# Hi-hat clutch with stepped height adjustment

**Who and why**
- Drummers change the gap between the hi-hat cymbals during a song. An ordinary clutch must be unclamped for this, which takes two hands and loses the old setting.
- We need a clutch that hangs the top cymbal on the stand's pull rod and changes the gap in repeatable steps while it stays clamped.

**Must fit**
- Pull rods of 6 to 6.35 mm
- Top cymbals with a 12.7 mm hole, up to 1.4 kg
- A drum key for a 5 mm square, the only tool the player may need

**In play**
- At least 4.5 mm of adjustment, in steps of 0.5 mm or less
- The whole range in one sweep of a finger or stick, with at most 12 N per step
- The setting holds under the hanging cymbal and under pedal strokes of 300 N
- The clutch holds 300 N along the rod when tightened by hand to 1.5 N·m

**Fitting the cymbal**
- The player sets by hand how loosely the cymbal sits
- The fastening below the cymbal can be locked against vibration

**Abuse**
- A 100 N shove anywhere on the control, at either end of its travel, breaks nothing
- Tightening any player's fastener to 3 N·m damages nothing

**Size and mass**
- At most 140 mm high and 100 mm wide at every setting
- At most 300 g, since it rides on the rod

**Environment**
- Stages and rehearsal rooms: sweat, spilled drinks, stick hits

**Volume**
- 6,000 a year

---

## Two loads that pull opposite ways

The hanging cymbal pulls the clutch's moving part down with 14 N. A pedal stroke pushes it up with 300 N. The height mechanism must therefore carry load both ways with little play.

## Lifting the cymbal while the rod stays clamped

One body, the head, is clamped to the rod. A second, turned by hand, carries the cymbal and climbs as it turns.

| Choice | Option | Result |
|---|---|---|
| Lift | Ordinary thread, 1.27 mm pitch | Four turns for 5 mm; the control would run into the clamp's wing |
| | Stepped ramp on an end face | Carries load one way only |
| | **Spiral groove on a fixed pin** | Carries both ways |
| Sweep | Quarter turn, 20.3 mm lead | 300 N drives back with 0.97 N·m |
| | **Half turn, 10.16 mm lead** | 0.49 N·m; 5.08 mm of lift |
| Control | 43 mm paddle laid outward | About 106 mm wide with the wing: too wide |
| | **Paddle standing beside the head** | About 89 mm wide |
| Rod grip | Split collar | Needs a lengthwise and a cross slit, or closing it would pinch the cam's bearing |
| | **Wing screw against the rod** | Takes both rod sizes in one 6.6 mm bore |

The paddle, lever, threaded tube and cam turn as one. The cam runs in the head's 17 mm bore with 0.07 mm of play. Its 4 mm groove slides over a pin on a follower screw in the head. The groove's closed end stops the lever at the bottom. A dog on the lever drives the cam and shuts the groove's open end, which gives the top stop. Both stops lie 2° past the last click.

The pin bears over about 2.3 mm. With 130 N/mm on a 1.9 mm radius, √(130 × 115,400 / (π × 1.9)) gives 1.6 GPa. Soft steel would dent, so pin and cam are case-hardened.

## Clicks that follow the lift

A ball plunger in the lever's post presses into 13 flutes on the head, 15° apart. Each click is 10.16 × 15/360 = 0.42 mm. The flutes run lengthwise, so the ball stays engaged while the lever rises.

At its weakest, 10 N, the ball in a 100° vee resists with 10 × tan 40° × 12.7 mm = 0.11 N·m before friction. The cymbal turns the cam back with 14 × 10.16/2π = 0.023 N·m.

A 300 N stroke overcomes the ball alone; friction must hold the rest. At the top of the travel the pin and the tilted cam need a coefficient of about 0.08: 0.38 N·m ÷ [300 N × (7.3 + 8.9) mm]. Greased steel gives about 0.1, a thin margin.

## Gripping the rod and the cymbal

At 1.5 N·m the M6 wing screw presses with 1.5/(0.2 × 0.006) = 1,250 N. Two contacts at an assumed friction of 0.15 hold 375 N. The clamped rod stays 0.45 mm clear of the turning tube.

The tube has a 7/16-20 thread, 11.11 mm across, which passes the cymbal's hole. A plain 9.4 mm band keeps the thread away from the hole's edge. Two felts hold the cymbal. Two knurled nuts set the squeeze and are jammed together by hand.

Below, a set screw would burr the tube's thread. Instead the bottom nut is a plain cup with a threaded insert inside. A slanted key bolt draws the insert down and jams the tube's end on the cup's lip. The cup has no thread, so no two threads must line up.

## Pieces for 6,000 clutches a year

| Piece | Material | Process and its demands |
|---|---|---|
| Head | Aluminium 6061-T6, anodised | Extruded, sawn, machined; one outline along its height |
| Bush | Brass C360, nickel | Turned, knurled; lead-in for pressing |
| Follower screw | 16MnCr5, chrome except the pin | Headed, case-hardened, ground; pin passes the tapped hole |
| Cam | 16MnCr5, blackened | Turned, milled, case-hardened, ground; groove open at one end for the tool |
| Tube | Steel S355, chrome | Turned from thick-walled tube; threads cut under size for plating |
| Lever | Zinc, chrome | Die-cast, drilled, tapped; draft and cored pockets |
| Wing stud | 23MnB4, chrome | Headed, rolled, hardened |
| Wing | Zinc, chrome | Die-cast round the stud; draft from the middle plane |
| Paddle | EPDM, 70 Shore A | Moulded; must stretch off its core |
| Knurled nuts (2) | Aluminium 6061-T6 | Turned from bar extruded with its knurl |
| Felts (2) | Felt | Punched |
| Bottom nut | Zinc, satin chrome | Die-cast; one drilled hole |
| Lock insert | Sintered steel, zinc | Pressed, sintered, drilled, tapped; one outline |
| Key bolt | 23MnB4, nickel | Headed, rolled, hardened |

Aluminium suits the mass limit: a steel head would weigh about 62 g instead of 21 g. The M4 ball plunger and an M4 × 5 set screw are bought.

## Building from the tube upward

1. Screw the plunger into the post from the inside, then the lever onto the tube with thread locker.
2. Press on the cam, the dog entering its step. Fit the set screw.
3. Press the bush into the head. Grease the cam and flutes, and lower the head over the cam.
4. Fit the follower with thread locker at 2 N·m. It seats on its dome, clear of the groove's root, so it needs no adjusting.
5. Set the plunger through the passage in the lever's blade, then stretch on the paddle and fit the wing screw.
6. Add the knurled nuts, felts and bottom nut.

## Against the brief

| Target | Verdict |
|---|---|
| Rods of 6 to 6.35 mm | Met: 6.6 mm bore; the screw reaches both |
| 12.7 mm cymbal hole | Met: 11.11 mm over the thread |
| Drum key only | Met: 5 mm square; the rest is done by hand |
| At least 4.5 mm, steps up to 0.5 mm | Met: 5.08 mm in 0.42 mm steps |
| One sweep | Met: half a turn |
| 12 N per step | To be tested: estimated at 7 to 9.5 N |
| Holds under the cymbal | Met: four times the torque, even with the whole clutch's weight added |
| Holds under 300 N strokes | To be tested: rests on friction; if it slips, the spiral needs a smaller lead |
| 300 N along the rod | To be tested: 375 N at assumed friction |
| Cymbal looseness by hand | Met: 9.4 mm of free thread above the nuts |
| Lock against vibration | To be tested |
| 100 N shove | To be tested: about 120 MPa in the blade, against about 220 MPa yield; the follower's seat and the zinc dog, which the pin strikes at the top stop, need proof |
| 3 N·m tightening | Not met: the wing screw's 4.4 mm tip presses the rod with 2.5 kN, about 2.6 GPa, which dents soft steel, so it needs a softer pad. To be tested: 70 MPa under the key bolt's collar, but the bottom nut's lip takes up to 110 MPa and its end wall 1.6 kN sideways |
| 140 × 100 mm | Met: 126 mm at the lowest setting, 89 mm wide |
| 300 g | To be tested: estimated at 243 g |
| Sweat, drinks and stick hits | To be tested on the finishes, paddle and wing |

These weak spots stay open:

- The steel ball runs on anodised aluminium, so the flutes may wear; a wear test must show whether the head needs hard anodising.
- The tube's wall is only 0.95 mm at the band; its bending under stick hits must still be worked out.
- Replacing the plunger means taking off the head and the pressed-on cam; the buyer must say whether a workshop may do this.
- A hard shove at a stop turns the whole clutch on the rod: the clamp resists about 1.2 N·m, and 100 N at the paddle's centre gives 3.5 N·m. Unless the buyer allows this, the rod grip must change.

design.py (build123d, millimetres) builds the pieces and their assembly, and ends with product, the parts list, where each made piece names the folder of its shop programs. Its other words: bodies: what moves as one, the first standing still; joins: how the copies of a body hold; joints: a tree, each at 0 in the pose drawn; after: joints that move first; holds_by: the pair that keeps a setting, or hand, or load; stops: copies that meet at the end of a range; followers: pushed along until they touch; springs: their two ends; order: each copy with the way it comes from, and how far; show: about six seconds of the product at work; stands: false if it is held, hung or bolted down; mounted: what a wall, door or bench holds; comes_out: pulls right out; part_of: the larger machine; carries: the load of its use; yearly: how many are made in a year; spec: the ratings, loads, sizes and flows of such a product.

FILE: design.py
"""Incremental hi-hat clutch: a lever turns a spiral cam in the clamped head and lifts the top cymbal click by click."""
from math import cos, hypot, pi, radians, sin, tan

from build123d import *


# Threads and fits
UNF_D, UNF_PITCH, UNF_CORE = 11.11, 1.27, 9.9  # 7/16-20 UNF, passes the 12.7 hole of a cymbal
M4, M5, M6 = 4, 5, 6
PITCH = {M4: 0.7, M5: 0.8, M6: 1}
PRESS, PLAY = 0.05, 0.07  # interference and running clearance, on the shaft
ALLOWANCE = 0.09  # the pitch diameters of male threads are made this much under size, and are class 2A or 6g once plated
MOUTH = 11.8  # the countersink of the 7/16 threads
DRAFT = 1

# Head and bush
HEAD_D, HEAD_H, HEAD_CHAMFER = 24, 26.1, 0.8
NOSE_X, NOSE_W, NOSE_R, NOSE_BLEND = 13.7, 12, 2.6, 3
FLUTES, CLICK = 13, 15
FLUTE_ROOT, FLUTE_ANGLE, FLUTE_R = 11.05, 100, 0.4
WING_AT, FOLLOWER_AT = 19.1, 4.3
BORE_D, BORE_DEPTH = 17, 14.7  # the cam's bearing
RELIEF_D, RELIEF = 5.1, 0.8  # clears the follower's plain neck
BUSH_D, BUSH_BORE, BUSH_PROUD, BUSH_TEETH, BUSH_CHAMFER = 10, 7.2, 0.2, 36, 0.3
BUSH_H = 3.3  # it is pressed home on a shoulder above the wing screw
ROD_BORE, ROD_D = 6.6, 6.35  # takes pull rods of 6 mm and 1/4 inch

# Cam and follower
LEAD, CAM_H, CAM_BORE = 10.16, 14.5, 9.4  # 5.08 of lift in half a turn
GROOVE_W, GROOVE_ROOT, BACKLASH = 4, 5.6, 0.08
SPIGOT_L, CAM_PRESS = 14, 0.02  # the cam's seat on the tube, whose chrome doubles the interference
SWING, OVERRUN = (FLUTES - 1) * CLICK, 2  # the stops lie a little past the first and the last click
HEAD_TURN = -CLICK
HEAD_GAP = 2.5
GROOVE_AT = HEAD_GAP + FOLLOWER_AT - HEAD_TURN * LEAD / 360
END_TURN = SWING / 2 + OVERRUN
END_AT = GROOVE_AT + END_TURN * LEAD / 360
DOG_X, DOG_D, DOG_BORE, DOG_H = 2.15, 16.4, 11.8, 5.5  # on the lever: it keys the cam and shuts the groove's open end
STEP_X, STEP_H = DOG_X - 0.1, DOG_H + 0.2
FOOT_BORE, FOOT_H = 9.6, STEP_H + 0.8  # the cam's open foot clears the tube, which would spread it; only the closed ring above grips
DOME_D, DOME_H = 6.6, 2.6
SOCKET, SOCKET_DEPTH = 3, 1.7  # for a hexagon key
LAND_GAP, ROOT_GAP = 0.4, 0.5  # seated on its dome, the follower clears the cam's outside and the groove's root
FOLLOWER_THREAD, FOLLOWER_L = NOSE_X - BORE_D / 2 - LAND_GAP, NOSE_X - GROOVE_ROOT - ROOT_GAP

# Wing screw, measured from its tip
TIP_X = ROD_D - ROD_BORE / 2
STUD_THREAD, NECK_D, NECK_L, STUD_D = 11.1, 4.7, 0.8, 7.7
STUD_L = 32.5  # knurled inside the wing
HUB_D, HUB_FROM, HUB_TO = 13, 14.9, 37.2
WING_SPAN, WING_T, WING_ROOT, WING_TIP_FROM, WING_TIP_TO = 43, 5, 18, 23.3, 31.5
WING_CORNER, WING_EDGE, WING_BLEND, HUB_CROWN = 3.5, 1.2, 1, 0.9

# Lever, detent and paddle
LEVER_W, LEVER_H, LEVER_EDGE, LEVER_PARTING = 23.6, 10.6, 1, 1.5
SHOULDER_X, SHOULDER_R, TAIL_X, TAIL_W, TAIL_END, TAIL_R = 22.6, 2, 29.5, 13.4, 38.8, 4
POST_FROM, POST_TO, POST_W, POST_H, POST_FLANK = 12.7, 22, 11.6, 23.6, 18.5
POCKETS = [(16, 35.8, 7.4, 7), (0, 20.2, 18.4, 7.6), (14.9, 19.6, 9, 13.5)]  # in the underside: from x, to x, width, depth
BOSS_D, POCKET_R = 16.6, 1.1
SET_SCREW_L = 5
PLUNGER_AT, PLUNGER_X = 18.8, 12.15
PLUNGER_L, PLUNGER_DEPTH, BALL_D = 10, 7, 2.5
M4_KEY, KEY_PASSAGE = 2, 2.8  # with the paddle pulled off, a hexagon key sets the plunger through the blade
BALL_X = FLUTE_ROOT + BALL_D / 2 / sin(radians(FLUTE_ANGLE / 2))
SPRING_X, SPRING_END = BALL_X + 1.05, PLUNGER_X + PLUNGER_DEPTH
BLADE_X, BLADE_W, BLADE_T, BLADE_H = 31.8, 10.5, 5, 33.5  # inside the paddle
STRETCH = 0.2  # the paddle's pocket is this much smaller on each side than the blade
EYE_D, EYE_AT, BUTTON_D, BUTTON_GAP = 5, 28, 4.8, 2  # two buttons in the pocket snap into the blade's eye
PADDLE_T, PADDLE_EDGE = 7.5, 1
PADDLE_CORNERS = [(23.2, 1.3, 3), (48.8, -0.9, 3), (43, 26.7, 3), (49.3, 29.3, 3.5), (45.7, 43.4, 4.5), (23.4, 35.2, 3)]  # x, z, radius

# Nuts, felts and tube
NUT_D, NUT_DISC, NUT_H, COLLAR_D, NUT_CHAMFER, NUT_TEETH = 23, 3, 5.9, 16.6, 0.4, 64
FELT_D, FELT_H = 24.6, 12
FELT_HOLE = 11.2
THREAD_BARE = 9.4
TUBE_BORE, BAND_D, BAND_FROM, BAND_TO = 7.5, 9.4, 20, 34  # a plain band lies in the cymbal's hole

# Bottom nut, lock insert and key bolt
CUP_D, CUP_H, CUP_EDGE, CUP_PARTING, LUG_X, LUG_W, LUG_R = 26.4, 18, 1, 16.5, 18.2, 17.6, 1.8
CHEEK_X, CHEEK_SLOPE = 12.5, 45
FLOOR, INSERT_D, INSERT_GAP = 5.7, 17.4, 0.2
LIP, LIP_BORE, WELL_D = 3, 7.7, 11.4  # the tube's end and its chamfer run home on this lip, at the bottom of a plain well
FLOAT = 0.6  # the insert stands clear of the floor, so the key bolt jams the tube's end on the lip
TONGUE_X, TONGUE_W = 14.6, 11.6
KEY_TILT, KEY_X, KEY_Z, RECESS_W = 33, 13.9, 4.8, 10.4  # the bolt's seat lies sunk between the lug's cheeks
KEY_GRIP, KEY_L, KEY_HOLE, KEY_TAP, KEY_DRILL = 4, 8.8, 5.5, 6, 7.2
KEY_COLLAR_D, KEY_COLLAR = 9.2, 1.2  # in the recess
KEY_HEAD, KEY_SQUARE, KEY_FLATS, KEY_CORNERS = 11, 5, 7, 6.8  # the 5 mm square of a drum key

# Heights above the end of the key bolt's head
CUP_Z = 5.9
TUBE_Z = CUP_Z + LIP
FELT_Z = CUP_Z + CUP_H
NUT_Z = FELT_Z + 2 * FELT_H
LEVER_Z = NUT_Z + 2 * NUT_H + THREAD_BARE
CAM_Z = LEVER_Z + LEVER_H
HEAD_Z = CAM_Z + HEAD_GAP
TUBE_SHOULDER = CAM_Z - TUBE_Z
TUBE_L = TUBE_SHOULDER + SPIGOT_L

UP = (Align.CENTER, Align.CENTER, Align.MIN)
DOWN = (Align.CENTER, Align.CENTER, Align.MAX)
KEY_SEAT = Plane((KEY_X, 0, KEY_Z), x_dir=(0, 1, 0), z_dir=(-sin(radians(KEY_TILT)), 0, cos(radians(KEY_TILT))))


def turned(*points):
    """A revolve about z from its (radius, z) corners."""
    with BuildPart() as part:
        with BuildSketch(Plane.XZ):
            Polygon(*points, align=None)
        revolve(axis=Axis.Z)
    return part.part


def drafted(plan, parting, height):
    """The plan from z = 0 to height, widest at the die's parting."""
    with BuildPart() as part:
        extrude(Pos(0, 0, parting) * plan, height, taper=DRAFT, both=True)
        split(bisect_by=Plane.XY)
        split(bisect_by=Plane.XY.offset(height), keep=Keep.BOTTOM)
    return part.part


def knurl(d, teeth):
    """The grooves of a straight knurl."""
    depth = d / teeth
    with BuildSketch() as grooves:
        with PolarLocations(d / 2, teeth):
            Polygon((-depth, 0), (0.05, -depth - 0.05), (0.05, depth + 0.05), align=None)
    return grooves.sketch


def blank_d(d):
    """The shank on which a thread is rolled."""
    return d - 0.65 * PITCH[d] - ALLOWANCE


def head_outline():
    with BuildSketch() as outline:
        Circle(HEAD_D / 2)
        with Locations((-NOSE_X / 2, 0)):
            RectangleRounded(NOSE_X, NOSE_W, NOSE_R)
        offset(amount=NOSE_BLEND)
        offset(amount=-NOSE_BLEND)
    return outline.sketch


def flutes():
    depth = HEAD_D / 2 - FLUTE_ROOT + 0.2
    half = depth * tan(radians(FLUTE_ANGLE / 2))
    with BuildSketch() as vee:
        Polygon((FLUTE_ROOT, 0), (FLUTE_ROOT + depth, -half), (FLUTE_ROOT + depth, half), align=None)
        fillet(vee.vertices().sort_by(Axis.X)[0], FLUTE_R)
    with BuildSketch() as fan:
        with PolarLocations(0, FLUTES, -SWING / 2, SWING, endpoint=True):
            add(vee.sketch)
    return fan.sketch


def make_head():
    with BuildPart() as head:
        extrude(head_outline(), HEAD_H)
        chamfer(head.edges().filter_by(Plane.XY), HEAD_CHAMFER)
        extrude(flutes(), HEAD_H, mode=Mode.SUBTRACT)
        Cylinder(BORE_D / 2, BORE_DEPTH, align=UP, mode=Mode.SUBTRACT)
        Hole(ROD_BORE / 2)
        with Locations((0, 0, HEAD_H)):
            CounterSinkHole(BUSH_D / 2, BUSH_D / 2 + BUSH_CHAMFER, BUSH_H - BUSH_PROUD, 90)
        with BuildSketch(Plane.YZ):
            with Locations((0, WING_AT)):
                Circle(M6 / 2)
            with Locations((0, FOLLOWER_AT)):
                Circle(M5 / 2)
        extrude(amount=-NOSE_X, mode=Mode.SUBTRACT)
        with Locations(Plane((-NOSE_X, 0, FOLLOWER_AT), z_dir=(1, 0, 0))):
            Cylinder(RELIEF_D / 2, RELIEF, align=UP, mode=Mode.SUBTRACT)
    return head.part


def make_bush():
    """Its top is at z = 0; it guards the mouth of the rod's hole."""
    r, bore = (BUSH_D + PRESS) / 2, BUSH_BORE / 2
    with BuildPart() as bush:
        add(turned((bore + 0.2, 0), (bore, -0.2), (bore, -BUSH_H), (r - 0.3, -BUSH_H), (r, 0.5 - BUSH_H), (r, 0)))
        extrude(knurl(2 * r, BUSH_TEETH), -BUSH_H, mode=Mode.SUBTRACT)
    return bush.part


def make_cam():
    """A sleeve with a square right-hand groove that ends in a cross hole, and a step at its foot for the lever's dog."""
    r, bore, foot = (BORE_D - PLAY) / 2, CAM_BORE / 2, FOOT_BORE / 2
    start = Plane.XZ.rotated((0, 0, 180)) * Pos(GROOVE_ROOT, GROOVE_AT - LEAD)
    spiral = Helix(LEAD, END_AT - start.position.Z, GROOVE_ROOT, (0, 0, start.position.Z)).rotate(Axis.Z, 180)
    with BuildPart() as cam:
        add(turned((foot + 0.2, 0), (r - 0.3, 0), (r, 0.3), (r, CAM_H - 0.5), (r - 0.5, CAM_H), (bore, CAM_H), (bore, FOOT_H), (foot, FOOT_H), (foot, 0.2)))
        with BuildSketch(start):
            Rectangle(GROOVE_W, GROOVE_W, align=(Align.MIN, Align.CENTER))
        sweep(path=spiral, is_frenet=True, mode=Mode.SUBTRACT)
        with Locations(Location((0, 0, END_AT), (0, 0, END_TURN)) * Rot(0, -90, 0)):
            Cylinder(GROOVE_W / 2 + 0.02, BORE_D, align=UP, mode=Mode.SUBTRACT)
        with Locations((STEP_X, 0, 0)):
            Box(BORE_D, BORE_D, STEP_H, align=(Align.MIN, Align.CENTER, Align.MIN), mode=Mode.SUBTRACT)
    return cam.part


def pin_r(depth):
    """The follower's pin, so far under its dome. It tapers as the spiral steepens inward, and so bears across the whole flank."""
    turn = 2 * pi * (NOSE_X - depth)
    return (GROOVE_W - BACKLASH) / 2 * turn / hypot(turn, LEAD)


def follower_blank(stock=0):
    """Half its section: the dome stands on z = 0, the ground pin runs in the cam."""
    shank, dome, root, tip = blank_d(M5) / 2, DOME_D / 2, FOLLOWER_THREAD + 0.1, FOLLOWER_L - 0.1
    with BuildSketch(Plane.XZ) as section:
        with BuildLine():
            Polyline((dome, 0.5), (dome - 0.05, 0), (shank, 0), (shank, -FOLLOWER_THREAD), (pin_r(root) + stock, -root), (pin_r(tip) + stock, -tip),
                     (pin_r(tip) - 0.1, -FOLLOWER_L), (0, -FOLLOWER_L), (0, DOME_H), (SOCKET * 0.6, DOME_H))
            RadiusArc((SOCKET * 0.6, DOME_H), (dome, 0.5), 2.3)
        make_face()
    return section.sketch


def make_follower():
    with BuildPart() as follower:
        revolve(follower_blank(), Axis.Z)
        with Locations((0, 0, -PITCH[M5])):
            Cylinder(M5 / 2, FOLLOWER_THREAD - PITCH[M5], align=DOWN)
        with BuildSketch(Plane.XY.offset(DOME_H)):
            RegularPolygon(SOCKET / 2, 6, major_radius=False)
        extrude(amount=-SOCKET_DEPTH, mode=Mode.SUBTRACT)
    return follower.part


def make_stud():
    """Its tip is at z = 0."""
    neck = STUD_THREAD + NECK_L
    return turned((0, 0), (M6 / 2 - 0.8, 0), (M6 / 2, 0.8), (M6 / 2, STUD_THREAD), (NECK_D / 2, STUD_THREAD), (NECK_D / 2, neck),
                  (blank_d(M6) / 2, neck), (STUD_D / 2, neck + 0.8), (STUD_D / 2, STUD_L), (0, STUD_L))


def wing_outside():
    """In the stud's frame, the blades along y; drafted both ways from their middle plane."""
    tip = WING_SPAN / 2
    with BuildPart() as blades:
        with BuildSketch(Plane.YZ) as outline:
            with BuildLine():
                Polyline((tip, WING_TIP_TO), (tip, WING_TIP_FROM), (0, WING_ROOT), (-tip, WING_TIP_FROM), (-tip, WING_TIP_TO))
                ThreePointArc((-tip, WING_TIP_TO), (0, HUB_TO - 0.6), (tip, WING_TIP_TO))
            make_face()
            fillet(outline.vertices(), WING_CORNER)
        extrude(amount=WING_T / 2, taper=3, both=True)
        fillet(blades.edges().group_by(Axis.X)[0] + blades.edges().group_by(Axis.X)[-1], WING_EDGE)
    with BuildPart() as wing:
        with BuildSketch(Plane.XZ) as hub:
            with BuildLine():
                Polyline((0, HUB_TO), (0, HUB_FROM), (STUD_D / 2, HUB_FROM), (HUB_D / 2, HUB_FROM + 0.2), (HUB_D / 2, HUB_TO - HUB_CROWN))
                TangentArc((0, HUB_TO), (HUB_D / 2, HUB_TO - HUB_CROWN), tangent=(1, 0))
            make_face()
            fillet(hub.vertices().group_by(Axis.X)[-1], WING_EDGE)
        revolve(axis=Axis.Z)
        add(blades.part)
        fillet(wing.edges(Select.NEW), WING_BLEND)
    return wing.part


def make_wing():
    with BuildPart() as wing:
        add(wing_outside())
        Cylinder(STUD_D / 2, STUD_L, align=UP, mode=Mode.SUBTRACT)
    return wing.part


def blade(less=0):
    """The lever's blade inside the paddle, from the lever's top."""
    with BuildPart() as core:
        with BuildSketch():
            with Locations((BLADE_X, 0)):
                RectangleRounded(BLADE_W - 2 * less, BLADE_T - 2 * less, 1.5 - less)
        extrude(amount=BLADE_H, taper=DRAFT)
        fillet(core.edges().group_by(Axis.Z)[-1], 0.6)
    return core.part


def lever_outside():
    side, tail, top = LEVER_W / 2, TAIL_W / 2, POST_W / 2
    with BuildSketch() as plan:
        with BuildLine():
            CenterArc((0, 0), side, 90, 90)
            Line((0, side), (SHOULDER_X, side))
            TangentArc((TAIL_X, tail), (SHOULDER_X, side), tangent=(-1, 0))
            Polyline((TAIL_X, tail), (TAIL_END, tail), (TAIL_END, 0))
            mirror(about=Plane.XZ)
        make_face()
        fillet(plan.vertices().filter_by(lambda v: abs(v.X - SHOULDER_X) < 0.01), SHOULDER_R)
        fillet(plan.vertices().filter_by(lambda v: v.X > TAIL_END - 0.01 and abs(v.Y) > 1), TAIL_R)
    root, foot = LEVER_H - 3, side - 0.3
    with BuildPart() as post:
        with BuildSketch(Plane.YZ):
            with BuildLine():
                Polyline((-foot, LEVER_H + 1), (-foot - 0.1, root), (foot + 0.1, root), (foot, LEVER_H + 1))
                Polyline((-top, POST_FLANK), (0.2 - top, POST_H), (top - 0.2, POST_H), (top, POST_FLANK))
                for way in (1, -1):
                    TangentArc((way * top, POST_FLANK), (way * foot, LEVER_H + 1), tangent=(way * 0.2, POST_FLANK - POST_H))
            make_face()
        extrude(amount=POST_TO)
        split(bisect_by=Plane.YZ.offset(POST_FROM))
        draft(post.faces().filter_by(Axis.X), Plane.XY.offset(root), DRAFT)
        fillet(post.edges().filter_by(lambda e: e.center().Z > root + 0.1 and abs(e.center().Z - POST_FLANK) > 0.1), LEVER_EDGE)
    with BuildPart() as lever:
        add(drafted(plan.sketch, LEVER_PARTING, LEVER_H))
        fillet(lever.edges().group_by(Axis.Z)[0] + lever.edges().group_by(Axis.Z)[-1], LEVER_EDGE)
        add(post.part)
        add(Pos(0, 0, LEVER_H) * blade())
        fillet(lever.faces().filter_by(Plane.XY).sort_by_distance((BLADE_X, BLADE_T, LEVER_H))[0].inner_wires()[0].edges(), 0.4)
        with BuildSketch(Plane.XY.offset(LEVER_H)):
            Circle(DOG_D / 2)
            Circle(DOG_BORE / 2, mode=Mode.SUBTRACT)
            split(bisect_by=Plane.YZ.offset(DOG_X))
        extrude(amount=DOG_H, taper=DRAFT)
        fillet(lever.edges(Select.LAST).group_by(Axis.Z)[0].filter_by(GeomType.CIRCLE), 0.3)
    return lever.part


def lever_pockets():
    """They keep the casting's walls even."""
    with BuildPart() as pockets:
        for x0, x1, width, depth in POCKETS:
            with BuildSketch():
                with Locations(((x0 + x1) / 2, 0)):
                    Rectangle(x1 - x0, width)
                Circle(BOSS_D / 2, mode=Mode.SUBTRACT)
                offset(amount=-POCKET_R)
                offset(amount=POCKET_R)
            extrude(amount=depth, taper=2 * DRAFT)
            fillet(pockets.edges().group_by(Axis.Z)[-1], 0.6)
    return pockets.part


def make_lever():
    with BuildPart() as lever:
        add(lever_outside())
        add(lever_pockets(), mode=Mode.SUBTRACT)
        with Locations(Plane.XY.reverse()):
            CounterSinkHole(UNF_D / 2, MOUTH / 2, counter_sink_angle=90)
        with Locations(Plane.XZ * Pos(BLADE_X, LEVER_H + EYE_AT)):
            Hole(EYE_D / 2)
        with BuildSketch(Plane.YZ):
            with Locations((0, LEVER_H / 2)):
                Circle(M4 / 2)
        extrude(amount=-LEVER_W, mode=Mode.SUBTRACT)
        with BuildSketch(Plane.YZ):
            with Locations((0, PLUNGER_AT)):
                Circle(M4 / 2)
        extrude(amount=POST_TO, mode=Mode.SUBTRACT)
        with Locations(Plane((POST_TO, 0, PLUNGER_AT), z_dir=(1, 0, 0))):
            Cylinder(KEY_PASSAGE / 2, TAIL_END - POST_TO, align=UP, mode=Mode.SUBTRACT)
    return lever.part


def paddle_outside():
    """From the lever's top; the mould's seam runs round its middle."""
    with BuildPart() as paddle:
        with BuildSketch(Plane.XZ) as flag:
            Polygon(*[corner[:2] for corner in PADDLE_CORNERS], align=None)
            for x, z, radius in PADDLE_CORNERS:
                fillet(flag.vertices().sort_by_distance((x, z))[0], radius)
        extrude(amount=PADDLE_T / 2, taper=3, both=True)
        fillet(paddle.edges().group_by(Axis.Y)[0] + paddle.edges().group_by(Axis.Y)[-1], PADDLE_EDGE)
    return paddle.part


def paddle_pocket():
    with BuildPart() as pocket:
        add(blade(STRETCH))
        with BuildSketch(Plane.XZ.offset(BUTTON_GAP / 2)):
            with Locations((BLADE_X, EYE_AT)):
                Circle(BUTTON_D / 2)
        button = extrude(amount=BLADE_T, mode=Mode.SUBTRACT)
        mirror(button, Plane.XZ, mode=Mode.SUBTRACT)
    return pocket.part


def make_paddle():
    with BuildPart() as paddle:
        add(paddle_outside())
        add(paddle_pocket(), mode=Mode.SUBTRACT)
    return paddle.part


def make_tube():
    r, band, bore, spigot = UNF_D / 2, BAND_D / 2, TUBE_BORE / 2, (CAM_BORE + CAM_PRESS) / 2
    step = r - band
    return turned((bore, 0), (band, 0), (r, step), (r, BAND_FROM - step), (band, BAND_FROM), (band, BAND_TO), (r, BAND_TO + step),
                  (r, TUBE_SHOULDER - step), (spigot, TUBE_SHOULDER), (spigot, TUBE_L - 0.8), (spigot - 0.3, TUBE_L), (bore, TUBE_L))


def make_nut():
    r, c = NUT_D / 2, NUT_CHAMFER
    with BuildPart() as nut:
        add(turned((0, 0), (r - c, 0), (r, c), (r, NUT_DISC - c), (r - c, NUT_DISC), (COLLAR_D / 2, NUT_DISC), (COLLAR_D / 2, NUT_H - 0.2), (COLLAR_D / 2 - 0.2, NUT_H), (0, NUT_H)))
        extrude(knurl(NUT_D, NUT_TEETH), NUT_DISC, mode=Mode.SUBTRACT)
        with Locations(Plane.XY.reverse(), Plane.XY.offset(NUT_H)):
            CounterSinkHole(UNF_D / 2, MOUTH / 2, counter_sink_angle=90)
    return nut.part


def make_felt():
    with BuildPart() as felt:
        Cylinder(FELT_D / 2, FELT_H, align=UP)
        Hole(FELT_HOLE / 2)
    return felt.part


def keyhole(d, reach, width, corner, blend):
    """A disc with a lug toward +x."""
    with BuildSketch() as plan:
        Circle(d / 2)
        with Locations((reach / 2, 0)):
            RectangleRounded(reach, width, corner)
        fillet(plan.vertices().filter_by(lambda v: v.X > 1 and abs(Vector(v).length - d / 2) < 0.001), blend)
    return plan.sketch


def cup_outside():
    with BuildPart() as recess:
        with BuildSketch(Plane.XY.offset(-1)):
            Rectangle(3 * LUG_X, RECESS_W + 0.5)
        extrude(amount=CUP_H, taper=2 * DRAFT)
        split(bisect_by=KEY_SEAT, keep=Keep.BOTTOM)
    with BuildPart() as cup:
        add(drafted(keyhole(CUP_D, LUG_X, LUG_W, LUG_R, 1.5), CUP_PARTING, CUP_H))
        split(bisect_by=Plane((CHEEK_X, 0, 0), z_dir=(-tan(radians(CHEEK_SLOPE)), 0, 1)))
        fillet(cup.faces().filter_by(lambda f: abs(f.normal_at().Z) > 0.5).edges(), CUP_EDGE)
        add(recess.part, mode=Mode.SUBTRACT)
    return cup.part


def cup_pocket():
    """The insert's tongue bears on the end wall; under it the floor rises over the key bolt's seat."""
    with BuildPart() as pocket:
        plan = keyhole(INSERT_D + 2 * INSERT_GAP, TONGUE_X - 0.1, TONGUE_W + 2 * INSERT_GAP, 0.6, 1)
        extrude(Pos(0, 0, FLOOR) * plan, CUP_H - FLOOR, taper=-2 * DRAFT)
        split(bisect_by=KEY_SEAT.offset(KEY_GRIP - FLOAT))
        fillet(pocket.faces().filter_by(lambda f: f.normal_at().Z < -0.5).edges(), 0.4)
        add(turned((0, 0), (LIP_BORE / 2 + 0.1, 0), (LIP_BORE / 2, LIP), (BAND_D / 2, LIP), (WELL_D / 2, LIP + (WELL_D - BAND_D) / 2),
                   (WELL_D / 2 + 0.1, FLOOR), (0, FLOOR)))
    return pocket.part

def make_cup():
    with BuildPart() as cup:
        add(cup_outside())
        add(cup_pocket(), mode=Mode.SUBTRACT)
        with Locations(KEY_SEAT):
            Cylinder(KEY_HOLE / 2, KEY_GRIP, align=UP, mode=Mode.SUBTRACT)
    return cup.part


def insert_blank():
    with BuildPart() as blank:
        extrude(Pos(0, 0, CUP_H) * keyhole(INSERT_D, TONGUE_X, TONGUE_W, 0.7, 1.2), FLOOR + FLOAT - CUP_H)
        split(bisect_by=KEY_SEAT.offset(KEY_GRIP))
    return blank.part


def make_insert():
    """In the bottom nut's frame; it carries that nut's only thread, and only the top of its tongue shows."""
    with BuildPart() as insert:
        add(insert_blank())
        with Locations((0, 0, CUP_H)):
            CounterSinkHole(UNF_D / 2, MOUTH / 2, counter_sink_angle=90)
        with Locations(KEY_SEAT.offset(KEY_GRIP)):
            Cylinder(M5 / 2, KEY_TAP, align=UP, mode=Mode.SUBTRACT)
            Cylinder((M5 - PITCH[M5]) / 2, KEY_DRILL, align=UP, mode=Mode.SUBTRACT)
    return insert.part


def make_key_bolt():
    """The collar bears on z = 0, the shank points to +z."""
    r, corner = M5 / 2, KEY_CORNERS / 2
    with BuildPart() as bolt:
        add(turned((0, -KEY_HEAD), (corner - 1, -KEY_HEAD), (corner, 0.8 - KEY_HEAD), (corner, -KEY_COLLAR), (0, -KEY_COLLAR)))
        with BuildSketch(Plane.XY.offset(-KEY_HEAD)):
            Circle(KEY_CORNERS)
            Rectangle(KEY_SQUARE, KEY_SQUARE, mode=Mode.SUBTRACT)
        extrude(amount=KEY_FLATS, mode=Mode.SUBTRACT)
        Cylinder(KEY_COLLAR_D / 2, KEY_COLLAR, align=DOWN)
        add(turned((0, 0), (blank_d(M5) / 2, 0), (blank_d(M5) / 2, 1), (r, 1), (r, KEY_L - 0.6), (r - 0.6, KEY_L), (0, KEY_L)))
    return bolt.part


def make_set_screw():
    with BuildPart() as screw:
        add(turned((0, 0), (M4 / 2, 0), (M4 / 2, 0.5 - SET_SCREW_L), (M4 / 2 - 0.5, -SET_SCREW_L), (0, -SET_SCREW_L)))
        with BuildSketch():
            RegularPolygon(M4_KEY / 2, 6, major_radius=False)
        extrude(amount=-2, mode=Mode.SUBTRACT)
    return screw.part


def make_plunger():
    """The shell of the bought ball plunger, its mouth at z = 0."""
    bore = BALL_D / 2 + 0.05
    with BuildPart() as shell:
        add(turned((bore - 0.1, 0), (M4 / 2 - 0.4, 0), (M4 / 2, 0.4), (M4 / 2, PLUNGER_L), (0, PLUNGER_L), (0, PLUNGER_DEPTH), (bore, PLUNGER_DEPTH), (bore, 0.3)))
        with BuildSketch(Plane.XY.offset(PLUNGER_L)):
            RegularPolygon(M4_KEY / 2, 6, major_radius=False)
        extrude(amount=-2, mode=Mode.SUBTRACT)
    return shell.part


def make_spring():
    with BuildPart() as spring:
        Cylinder(BALL_D / 2 - 0.1, SPRING_END - SPRING_X, align=UP)
        Hole(BALL_D / 2 - 0.55)
    return spring.part


def make_ball():
    with BuildPart() as ball:
        Sphere(BALL_D / 2)
    return ball.part


HEAD = Location((0, 0, HEAD_Z), (0, 0, HEAD_TURN))
OUTWARD = Plane((0, 0, 0), x_dir=(0, -1, 0), z_dir=(-1, 0, 0)).location
WING_SCREW = HEAD * Pos(-TIP_X, 0, WING_AT) * OUTWARD
KEY_BOLT = Pos(0, 0, CUP_Z) * KEY_SEAT.location

if __name__ == "__main__":
    nut, felt = make_nut(), make_felt()
    assembly = Compound(children=[
        HEAD * make_head(),  # Head-1
        HEAD * Pos(0, 0, HEAD_H + BUSH_PROUD) * make_bush(),  # Bush-1
        HEAD * Pos(-NOSE_X, 0, FOLLOWER_AT) * OUTWARD * make_follower(),  # Follower screw-1
        WING_SCREW * make_stud(),  # Wing stud-1
        WING_SCREW * make_wing(),  # Wing-1
        Location((0, 0, TUBE_Z)) * make_tube(),  # Tube-1
        Location((0, 0, CAM_Z)) * make_cam(),  # Cam-1
        Location((0, 0, LEVER_Z)) * make_lever(),  # Lever-1
        Location((-UNF_D / 2 - SET_SCREW_L, 0, LEVER_Z + LEVER_H / 2), (0, -90, 0)) * make_set_screw(),  # Set screw-1
        Location((PLUNGER_X, 0, LEVER_Z + PLUNGER_AT), (0, 90, 0)) * make_plunger(),  # Plunger shell-1
        Location((BALL_X, 0, LEVER_Z + PLUNGER_AT)) * make_ball(),  # Plunger ball-1
        Location((SPRING_X, 0, LEVER_Z + PLUNGER_AT), (0, 90, 0)) * make_spring(),  # Plunger spring-1
        Location((0, 0, CAM_Z)) * make_paddle(),  # Paddle-1
        Location((0, 0, NUT_Z + 2 * NUT_H), (180, 0, 0)) * nut,  # Knurled nut-1
        Location((0, 0, NUT_Z)) * nut,  # Knurled nut-2
        Location((0, 0, FELT_Z + FELT_H)) * felt,  # Felt-1
        Location((0, 0, FELT_Z)) * felt,  # Felt-2
        Location((0, 0, CUP_Z)) * make_cup(),  # Bottom nut-1
        Location((0, 0, CUP_Z)) * make_insert(),  # Lock insert-1
        KEY_BOLT * Rot(0, 0, 35) * make_key_bolt(),  # Key bolt-1
    ])


def thread(male, d, pitch, start, end):
    return {"male": male, "d": d, "pitch": pitch, "from": list(start), "to": list(end)}


def unf(male, z0, z1):
    return thread(male, UNF_D, UNF_PITCH, (0, 0, z0), (0, 0, z1))


def metric(male, d, start, end):
    return thread(male, d, PITCH[d], start, end)


NOSE_WAY = list(WING_SCREW.z_axis.direction)
KEY_WAY = list(KEY_SEAT.z_dir)
LOW, HIGH = -SWING / 2 + HEAD_TURN, SWING / 2 + HEAD_TURN
NUT_TRAVEL, NUT_OFF, FELT_OFF = 360 * THREAD_BARE / UNF_PITCH, -15 * 360, -CUP_H - FELT_H - 1
NUT_DOWN = -2 * 360  # with a cymbal between them, this squeezes the felts by a sixth
CLAMP_IN = -360 * (TIP_X + STUD_THREAD + NECK_L - NOSE_X) / PITCH[M6]  # without a rod, as far as its shoulder
PLUNGER = "ball plunger M4 x 10 with hexagon socket and locking patch, ball 2.5, stroke 0.8, 10 to 16 N"
ON_AXIS = {"at": [0, 0, CAM_Z], "axis": [0, 0, 1]}

product = {
    "name": "Incremental hi-hat clutch",
    "yearly": 6000,
    "part_of": "hi-hat stand",
    "stands": False,
    "mounted": ["Head-1"],  # the wing screw clamps it on the stand's pull rod, which is not drawn
    "pieces": {
        "Head": {"folder": "head", "material": "aluminium 6061-T6", "finish": "#8b8c90 anodised aluminium",
                 "threads": [metric(False, M6, (-NOSE_X, 0, WING_AT), (-ROD_BORE / 2, 0, WING_AT)), metric(False, M5, (RELIEF - NOSE_X, 0, FOLLOWER_AT), (-BORE_D / 2, 0, FOLLOWER_AT))]},
        "Bush": {"folder": "bush", "material": "brass C360", "finish": "nickel"},
        "Follower screw": {"folder": "follower", "material": "case-hardening steel 16MnCr5", "finish": "chrome",
                           "threads": [metric(True, M5, (0, 0, -PITCH[M5]), (0, 0, -FOLLOWER_THREAD))]},
        "Wing stud": {"folder": "stud", "material": "bolt steel 23MnB4", "finish": "chrome", "threads": [metric(True, M6, (0, 0, 0), (0, 0, STUD_THREAD))]},
        "Wing": {"folder": "wing", "material": "zinc", "finish": "chrome"},
        "Tube": {"folder": "tube", "material": "structural steel S355", "finish": "chrome", "threads": [unf(True, 0, BAND_FROM), unf(True, BAND_TO, TUBE_SHOULDER)]},
        "Cam": {"folder": "cam", "material": "case-hardening steel 16MnCr5", "finish": "blackened steel"},
        "Lever": {"folder": "lever", "material": "zinc", "finish": "chrome", "threads": [unf(False, 0, LEVER_H)]},
        "Set screw": {"bought": "ISO4026 M4x5"},
        "Plunger shell": {"bought": PLUNGER, "material": "stainless steel 303", "finish": "steel", "grams": 0.65, "threads": [metric(True, M4, (0, 0, 0), (0, 0, PLUNGER_L))]},
        "Plunger ball": {"bought": PLUNGER, "material": "bearing steel 100Cr6", "finish": "steel", "grams": 0.06},
        "Plunger spring": {"bought": PLUNGER, "material": "stainless spring steel 301", "finish": "steel", "grams": 0.1},
        "Paddle": {"folder": "paddle", "material": "rubber EPDM", "finish": "black rubber"},
        "Knurled nut": {"folder": "nut", "material": "aluminium 6061-T6", "finish": "aluminium", "threads": [unf(False, 0, NUT_H)]},
        "Felt": {"folder": "felt", "material": "felt", "finish": "#6b6b6d felt"},
        "Bottom nut": {"folder": "cup", "material": "zinc", "finish": "satin chrome"},
        "Lock insert": {"folder": "insert", "material": "sintered steel", "finish": "zinc steel",
                        "threads": [unf(False, FLOOR + FLOAT, CUP_H), metric(False, M5, KEY_SEAT.offset(KEY_GRIP).origin, KEY_SEAT.offset(KEY_GRIP + KEY_TAP).origin)]},
        "Key bolt": {"folder": "key_bolt", "material": "bolt steel 23MnB4", "finish": "nickel", "threads": [metric(True, M5, (0, 0, 1), (0, 0, KEY_L))]},
    },
    "bodies": {
        "head": ["Head-1", "Bush-1", "Follower screw-1"],
        "wing screw": ["Wing stud-1", "Wing-1"],
        "lever": ["Tube-1", "Cam-1", "Lever-1", "Set screw-1", "Plunger shell-1", "Plunger spring-1", "Paddle-1"],
        "upper felt": ["Felt-1"],
        "lower felt": ["Felt-2"],
        "ball": ["Plunger ball-1"],
        "jam nut": ["Knurled nut-1"],
        "tension nut": ["Knurled nut-2"],
        "bottom nut": ["Bottom nut-1", "Lock insert-1"],
        "key bolt": ["Key bolt-1"],
    },
    "joins": [["Bush-1", "Head-1", "press"], ["Cam-1", "Tube-1", "press"], ["Wing-1", "Wing stud-1", "overmould"], ["Paddle-1", "Lever-1", "snap"],
              ["Lever-1", "Tube-1", "glue"], ["Set screw-1", "Lever-1", "glue"]],  # these two are threads with thread locker
    "joints": [
        {"name": "lift", "type": "screw", "on": "head", "moves": "lever", **ON_AXIS, "pitch": LEAD, "range": [LOW - OVERRUN, HIGH + OVERRUN], "holds_by": ["Plunger ball-1", "Head-1"]},
        {"name": "detent", "type": "slide", "on": "lever", "moves": "ball", "at": [BALL_X, 0, LEVER_Z + PLUNGER_AT], "axis": [1, 0, 0], "range": [0, PLUNGER_X - BALL_X + BALL_D / 2]},
        {"name": "clamp", "type": "screw", "on": "head", "moves": "wing screw", "at": list(WING_SCREW.position), "axis": NOSE_WAY, "pitch": PITCH[M6], "range": [CLAMP_IN, 12 * 360], "comes_out": True},
        {"name": "jam", "type": "screw", "on": "lever", "moves": "jam nut", **ON_AXIS, "pitch": UNF_PITCH, "range": [0, NUT_TRAVEL]},  # it also follows the tension nut down
        {"name": "tension", "type": "screw", "on": "lever", "moves": "tension nut", **ON_AXIS, "pitch": UNF_PITCH, "range": [NUT_DOWN, NUT_TRAVEL], "after": {"jam": NUT_TRAVEL}},  # with the felts off, both nuts also run off the tube
        {"name": "lock", "type": "screw", "on": "bottom nut", "moves": "key bolt", "at": list(KEY_BOLT.position), "axis": KEY_WAY, "pitch": PITCH[M5], "range": [-7 * 360, 0], "comes_out": True},
        {"name": "bottom nut", "type": "screw", "on": "lever", "moves": "bottom nut", **ON_AXIS, "pitch": UNF_PITCH, "range": [NUT_OFF, 0], "after": {"lock": -360}, "comes_out": True},
        {"name": "lower felt", "type": "slide", "on": "lever", "moves": "lower felt", **ON_AXIS, "range": [FELT_OFF, 0], "after": {"lock": -360, "bottom nut": NUT_OFF}, "comes_out": True},
        {"name": "upper felt", "type": "slide", "on": "lever", "moves": "upper felt", **ON_AXIS, "range": [FELT_OFF - FELT_H, THREAD_BARE], "comes_out": True,
         "after": {"jam": NUT_TRAVEL, "tension": NUT_TRAVEL, "lock": -360, "bottom nut": NUT_OFF, "lower felt": FELT_OFF}},
    ],
    "stops": [{"joint": "lift", "at": LOW - OVERRUN, "between": ["Cam-1", "Follower screw-1"]},
              {"joint": "lift", "at": HIGH + OVERRUN, "between": ["Lever-1", "Follower screw-1"]},
              {"joint": "bottom nut", "at": 0, "between": ["Bottom nut-1", "Tube-1"]}],
    "followers": [{"joint": "detent", "between": ["Plunger ball-1", "Head-1"], "toward": -1}],
    "springs": [{"copy": "Plunger spring-1", "from": ["lever", [SPRING_END, 0, LEVER_Z + PLUNGER_AT]], "to": ["ball", [SPRING_X, 0, LEVER_Z + PLUNGER_AT]]}],
    "order": [
        {"put": ["Tube-1"]},
        {"group": "lever", "steps": [{"put": ["Lever-1"]}, {"put": ["Plunger shell-1", "Plunger spring-1", "Plunger ball-1"], "from": [-1, 0, 0], "travel": 40}]},
        {"put": ["@lever"], "from": [0, 0, 1], "travel": 30},  # screwed down to the top of the thread
        {"put": ["Cam-1"], "from": [0, 0, 1], "travel": 35},  # pressed home on the lever, which still turns to let its dog into the step
        {"put": ["Set screw-1"], "from": [-1, 0, 0], "travel": 12},
        {"group": "head", "steps": [{"put": ["Head-1"]}, {"put": ["Bush-1"], "from": [0, 0, 1], "travel": 15}]},
        {"put": ["@head"], "from": [0, 0, 1], "travel": 35},  # cam, groove and flutes are greased
        {"put": ["Follower screw-1"], "from": NOSE_WAY, "travel": 12},  # tightened to 2 N m, with medium thread locker
        {"put": ["Paddle-1"], "from": [0, 0, 1], "travel": 35},  # stretched on dry, once the plunger has been run in to a crest and backed off a fifth of a turn
        {"group": "wing screw", "steps": [{"put": ["Wing stud-1"]}, {"put": ["Wing-1"], "from": NOSE_WAY, "travel": 25}]},  # the wing is cast round the stud
        {"put": ["@wing screw"], "from": NOSE_WAY, "travel": 15},
        {"put": ["Knurled nut-1"], "from": [0, 0, -1], "travel": 60},
        {"put": ["Knurled nut-2"], "from": [0, 0, -1], "travel": 55},
        {"put": ["Felt-1"], "from": [0, 0, -1], "travel": 48},
        {"put": ["Felt-2"], "from": [0, 0, -1], "travel": 36},
        {"group": "bottom nut", "steps": [{"put": ["Bottom nut-1"]}, {"put": ["Lock insert-1"], "from": [0, 0, 1], "travel": 16},
                                          {"put": ["Key bolt-1"], "from": [-v for v in KEY_WAY], "travel": 15}]},
        {"put": ["@bottom nut"], "from": [0, 0, -1], "travel": 24},
    ],
    "show": [
        {"move": {"clamp": 360}, "seconds": 0.7},
        {"move": {"clamp": 0}, "seconds": 0.7},
        {"move": {"lift": LOW}, "seconds": 1.5},
        {"move": {"lift": HIGH}, "seconds": 2.2},
        {"move": {"lift": 0}, "seconds": 1.2},
    ],
    "carries": [{"on": ["Bottom nut-1"], "newtons": 14}],  # a top cymbal of 1.4 kg, which lies on the lower felt
    "spec": {
        "size": [90, None, 120],
        "loads": [{"on": "Knurled nut-2", "newtons": 300, "way": [0, 0, 1]},  # the pedal presses the cymbals together
                  {"on": "Paddle-1", "newtons": 100, "way": [0, 1, 0]},  # a hand's full force against the end of the swing
                  {"joint": "clamp", "newton_metres": 3}, {"joint": "lock", "newton_metres": 3}],  # wing and drum key, hand-tight
    },
}
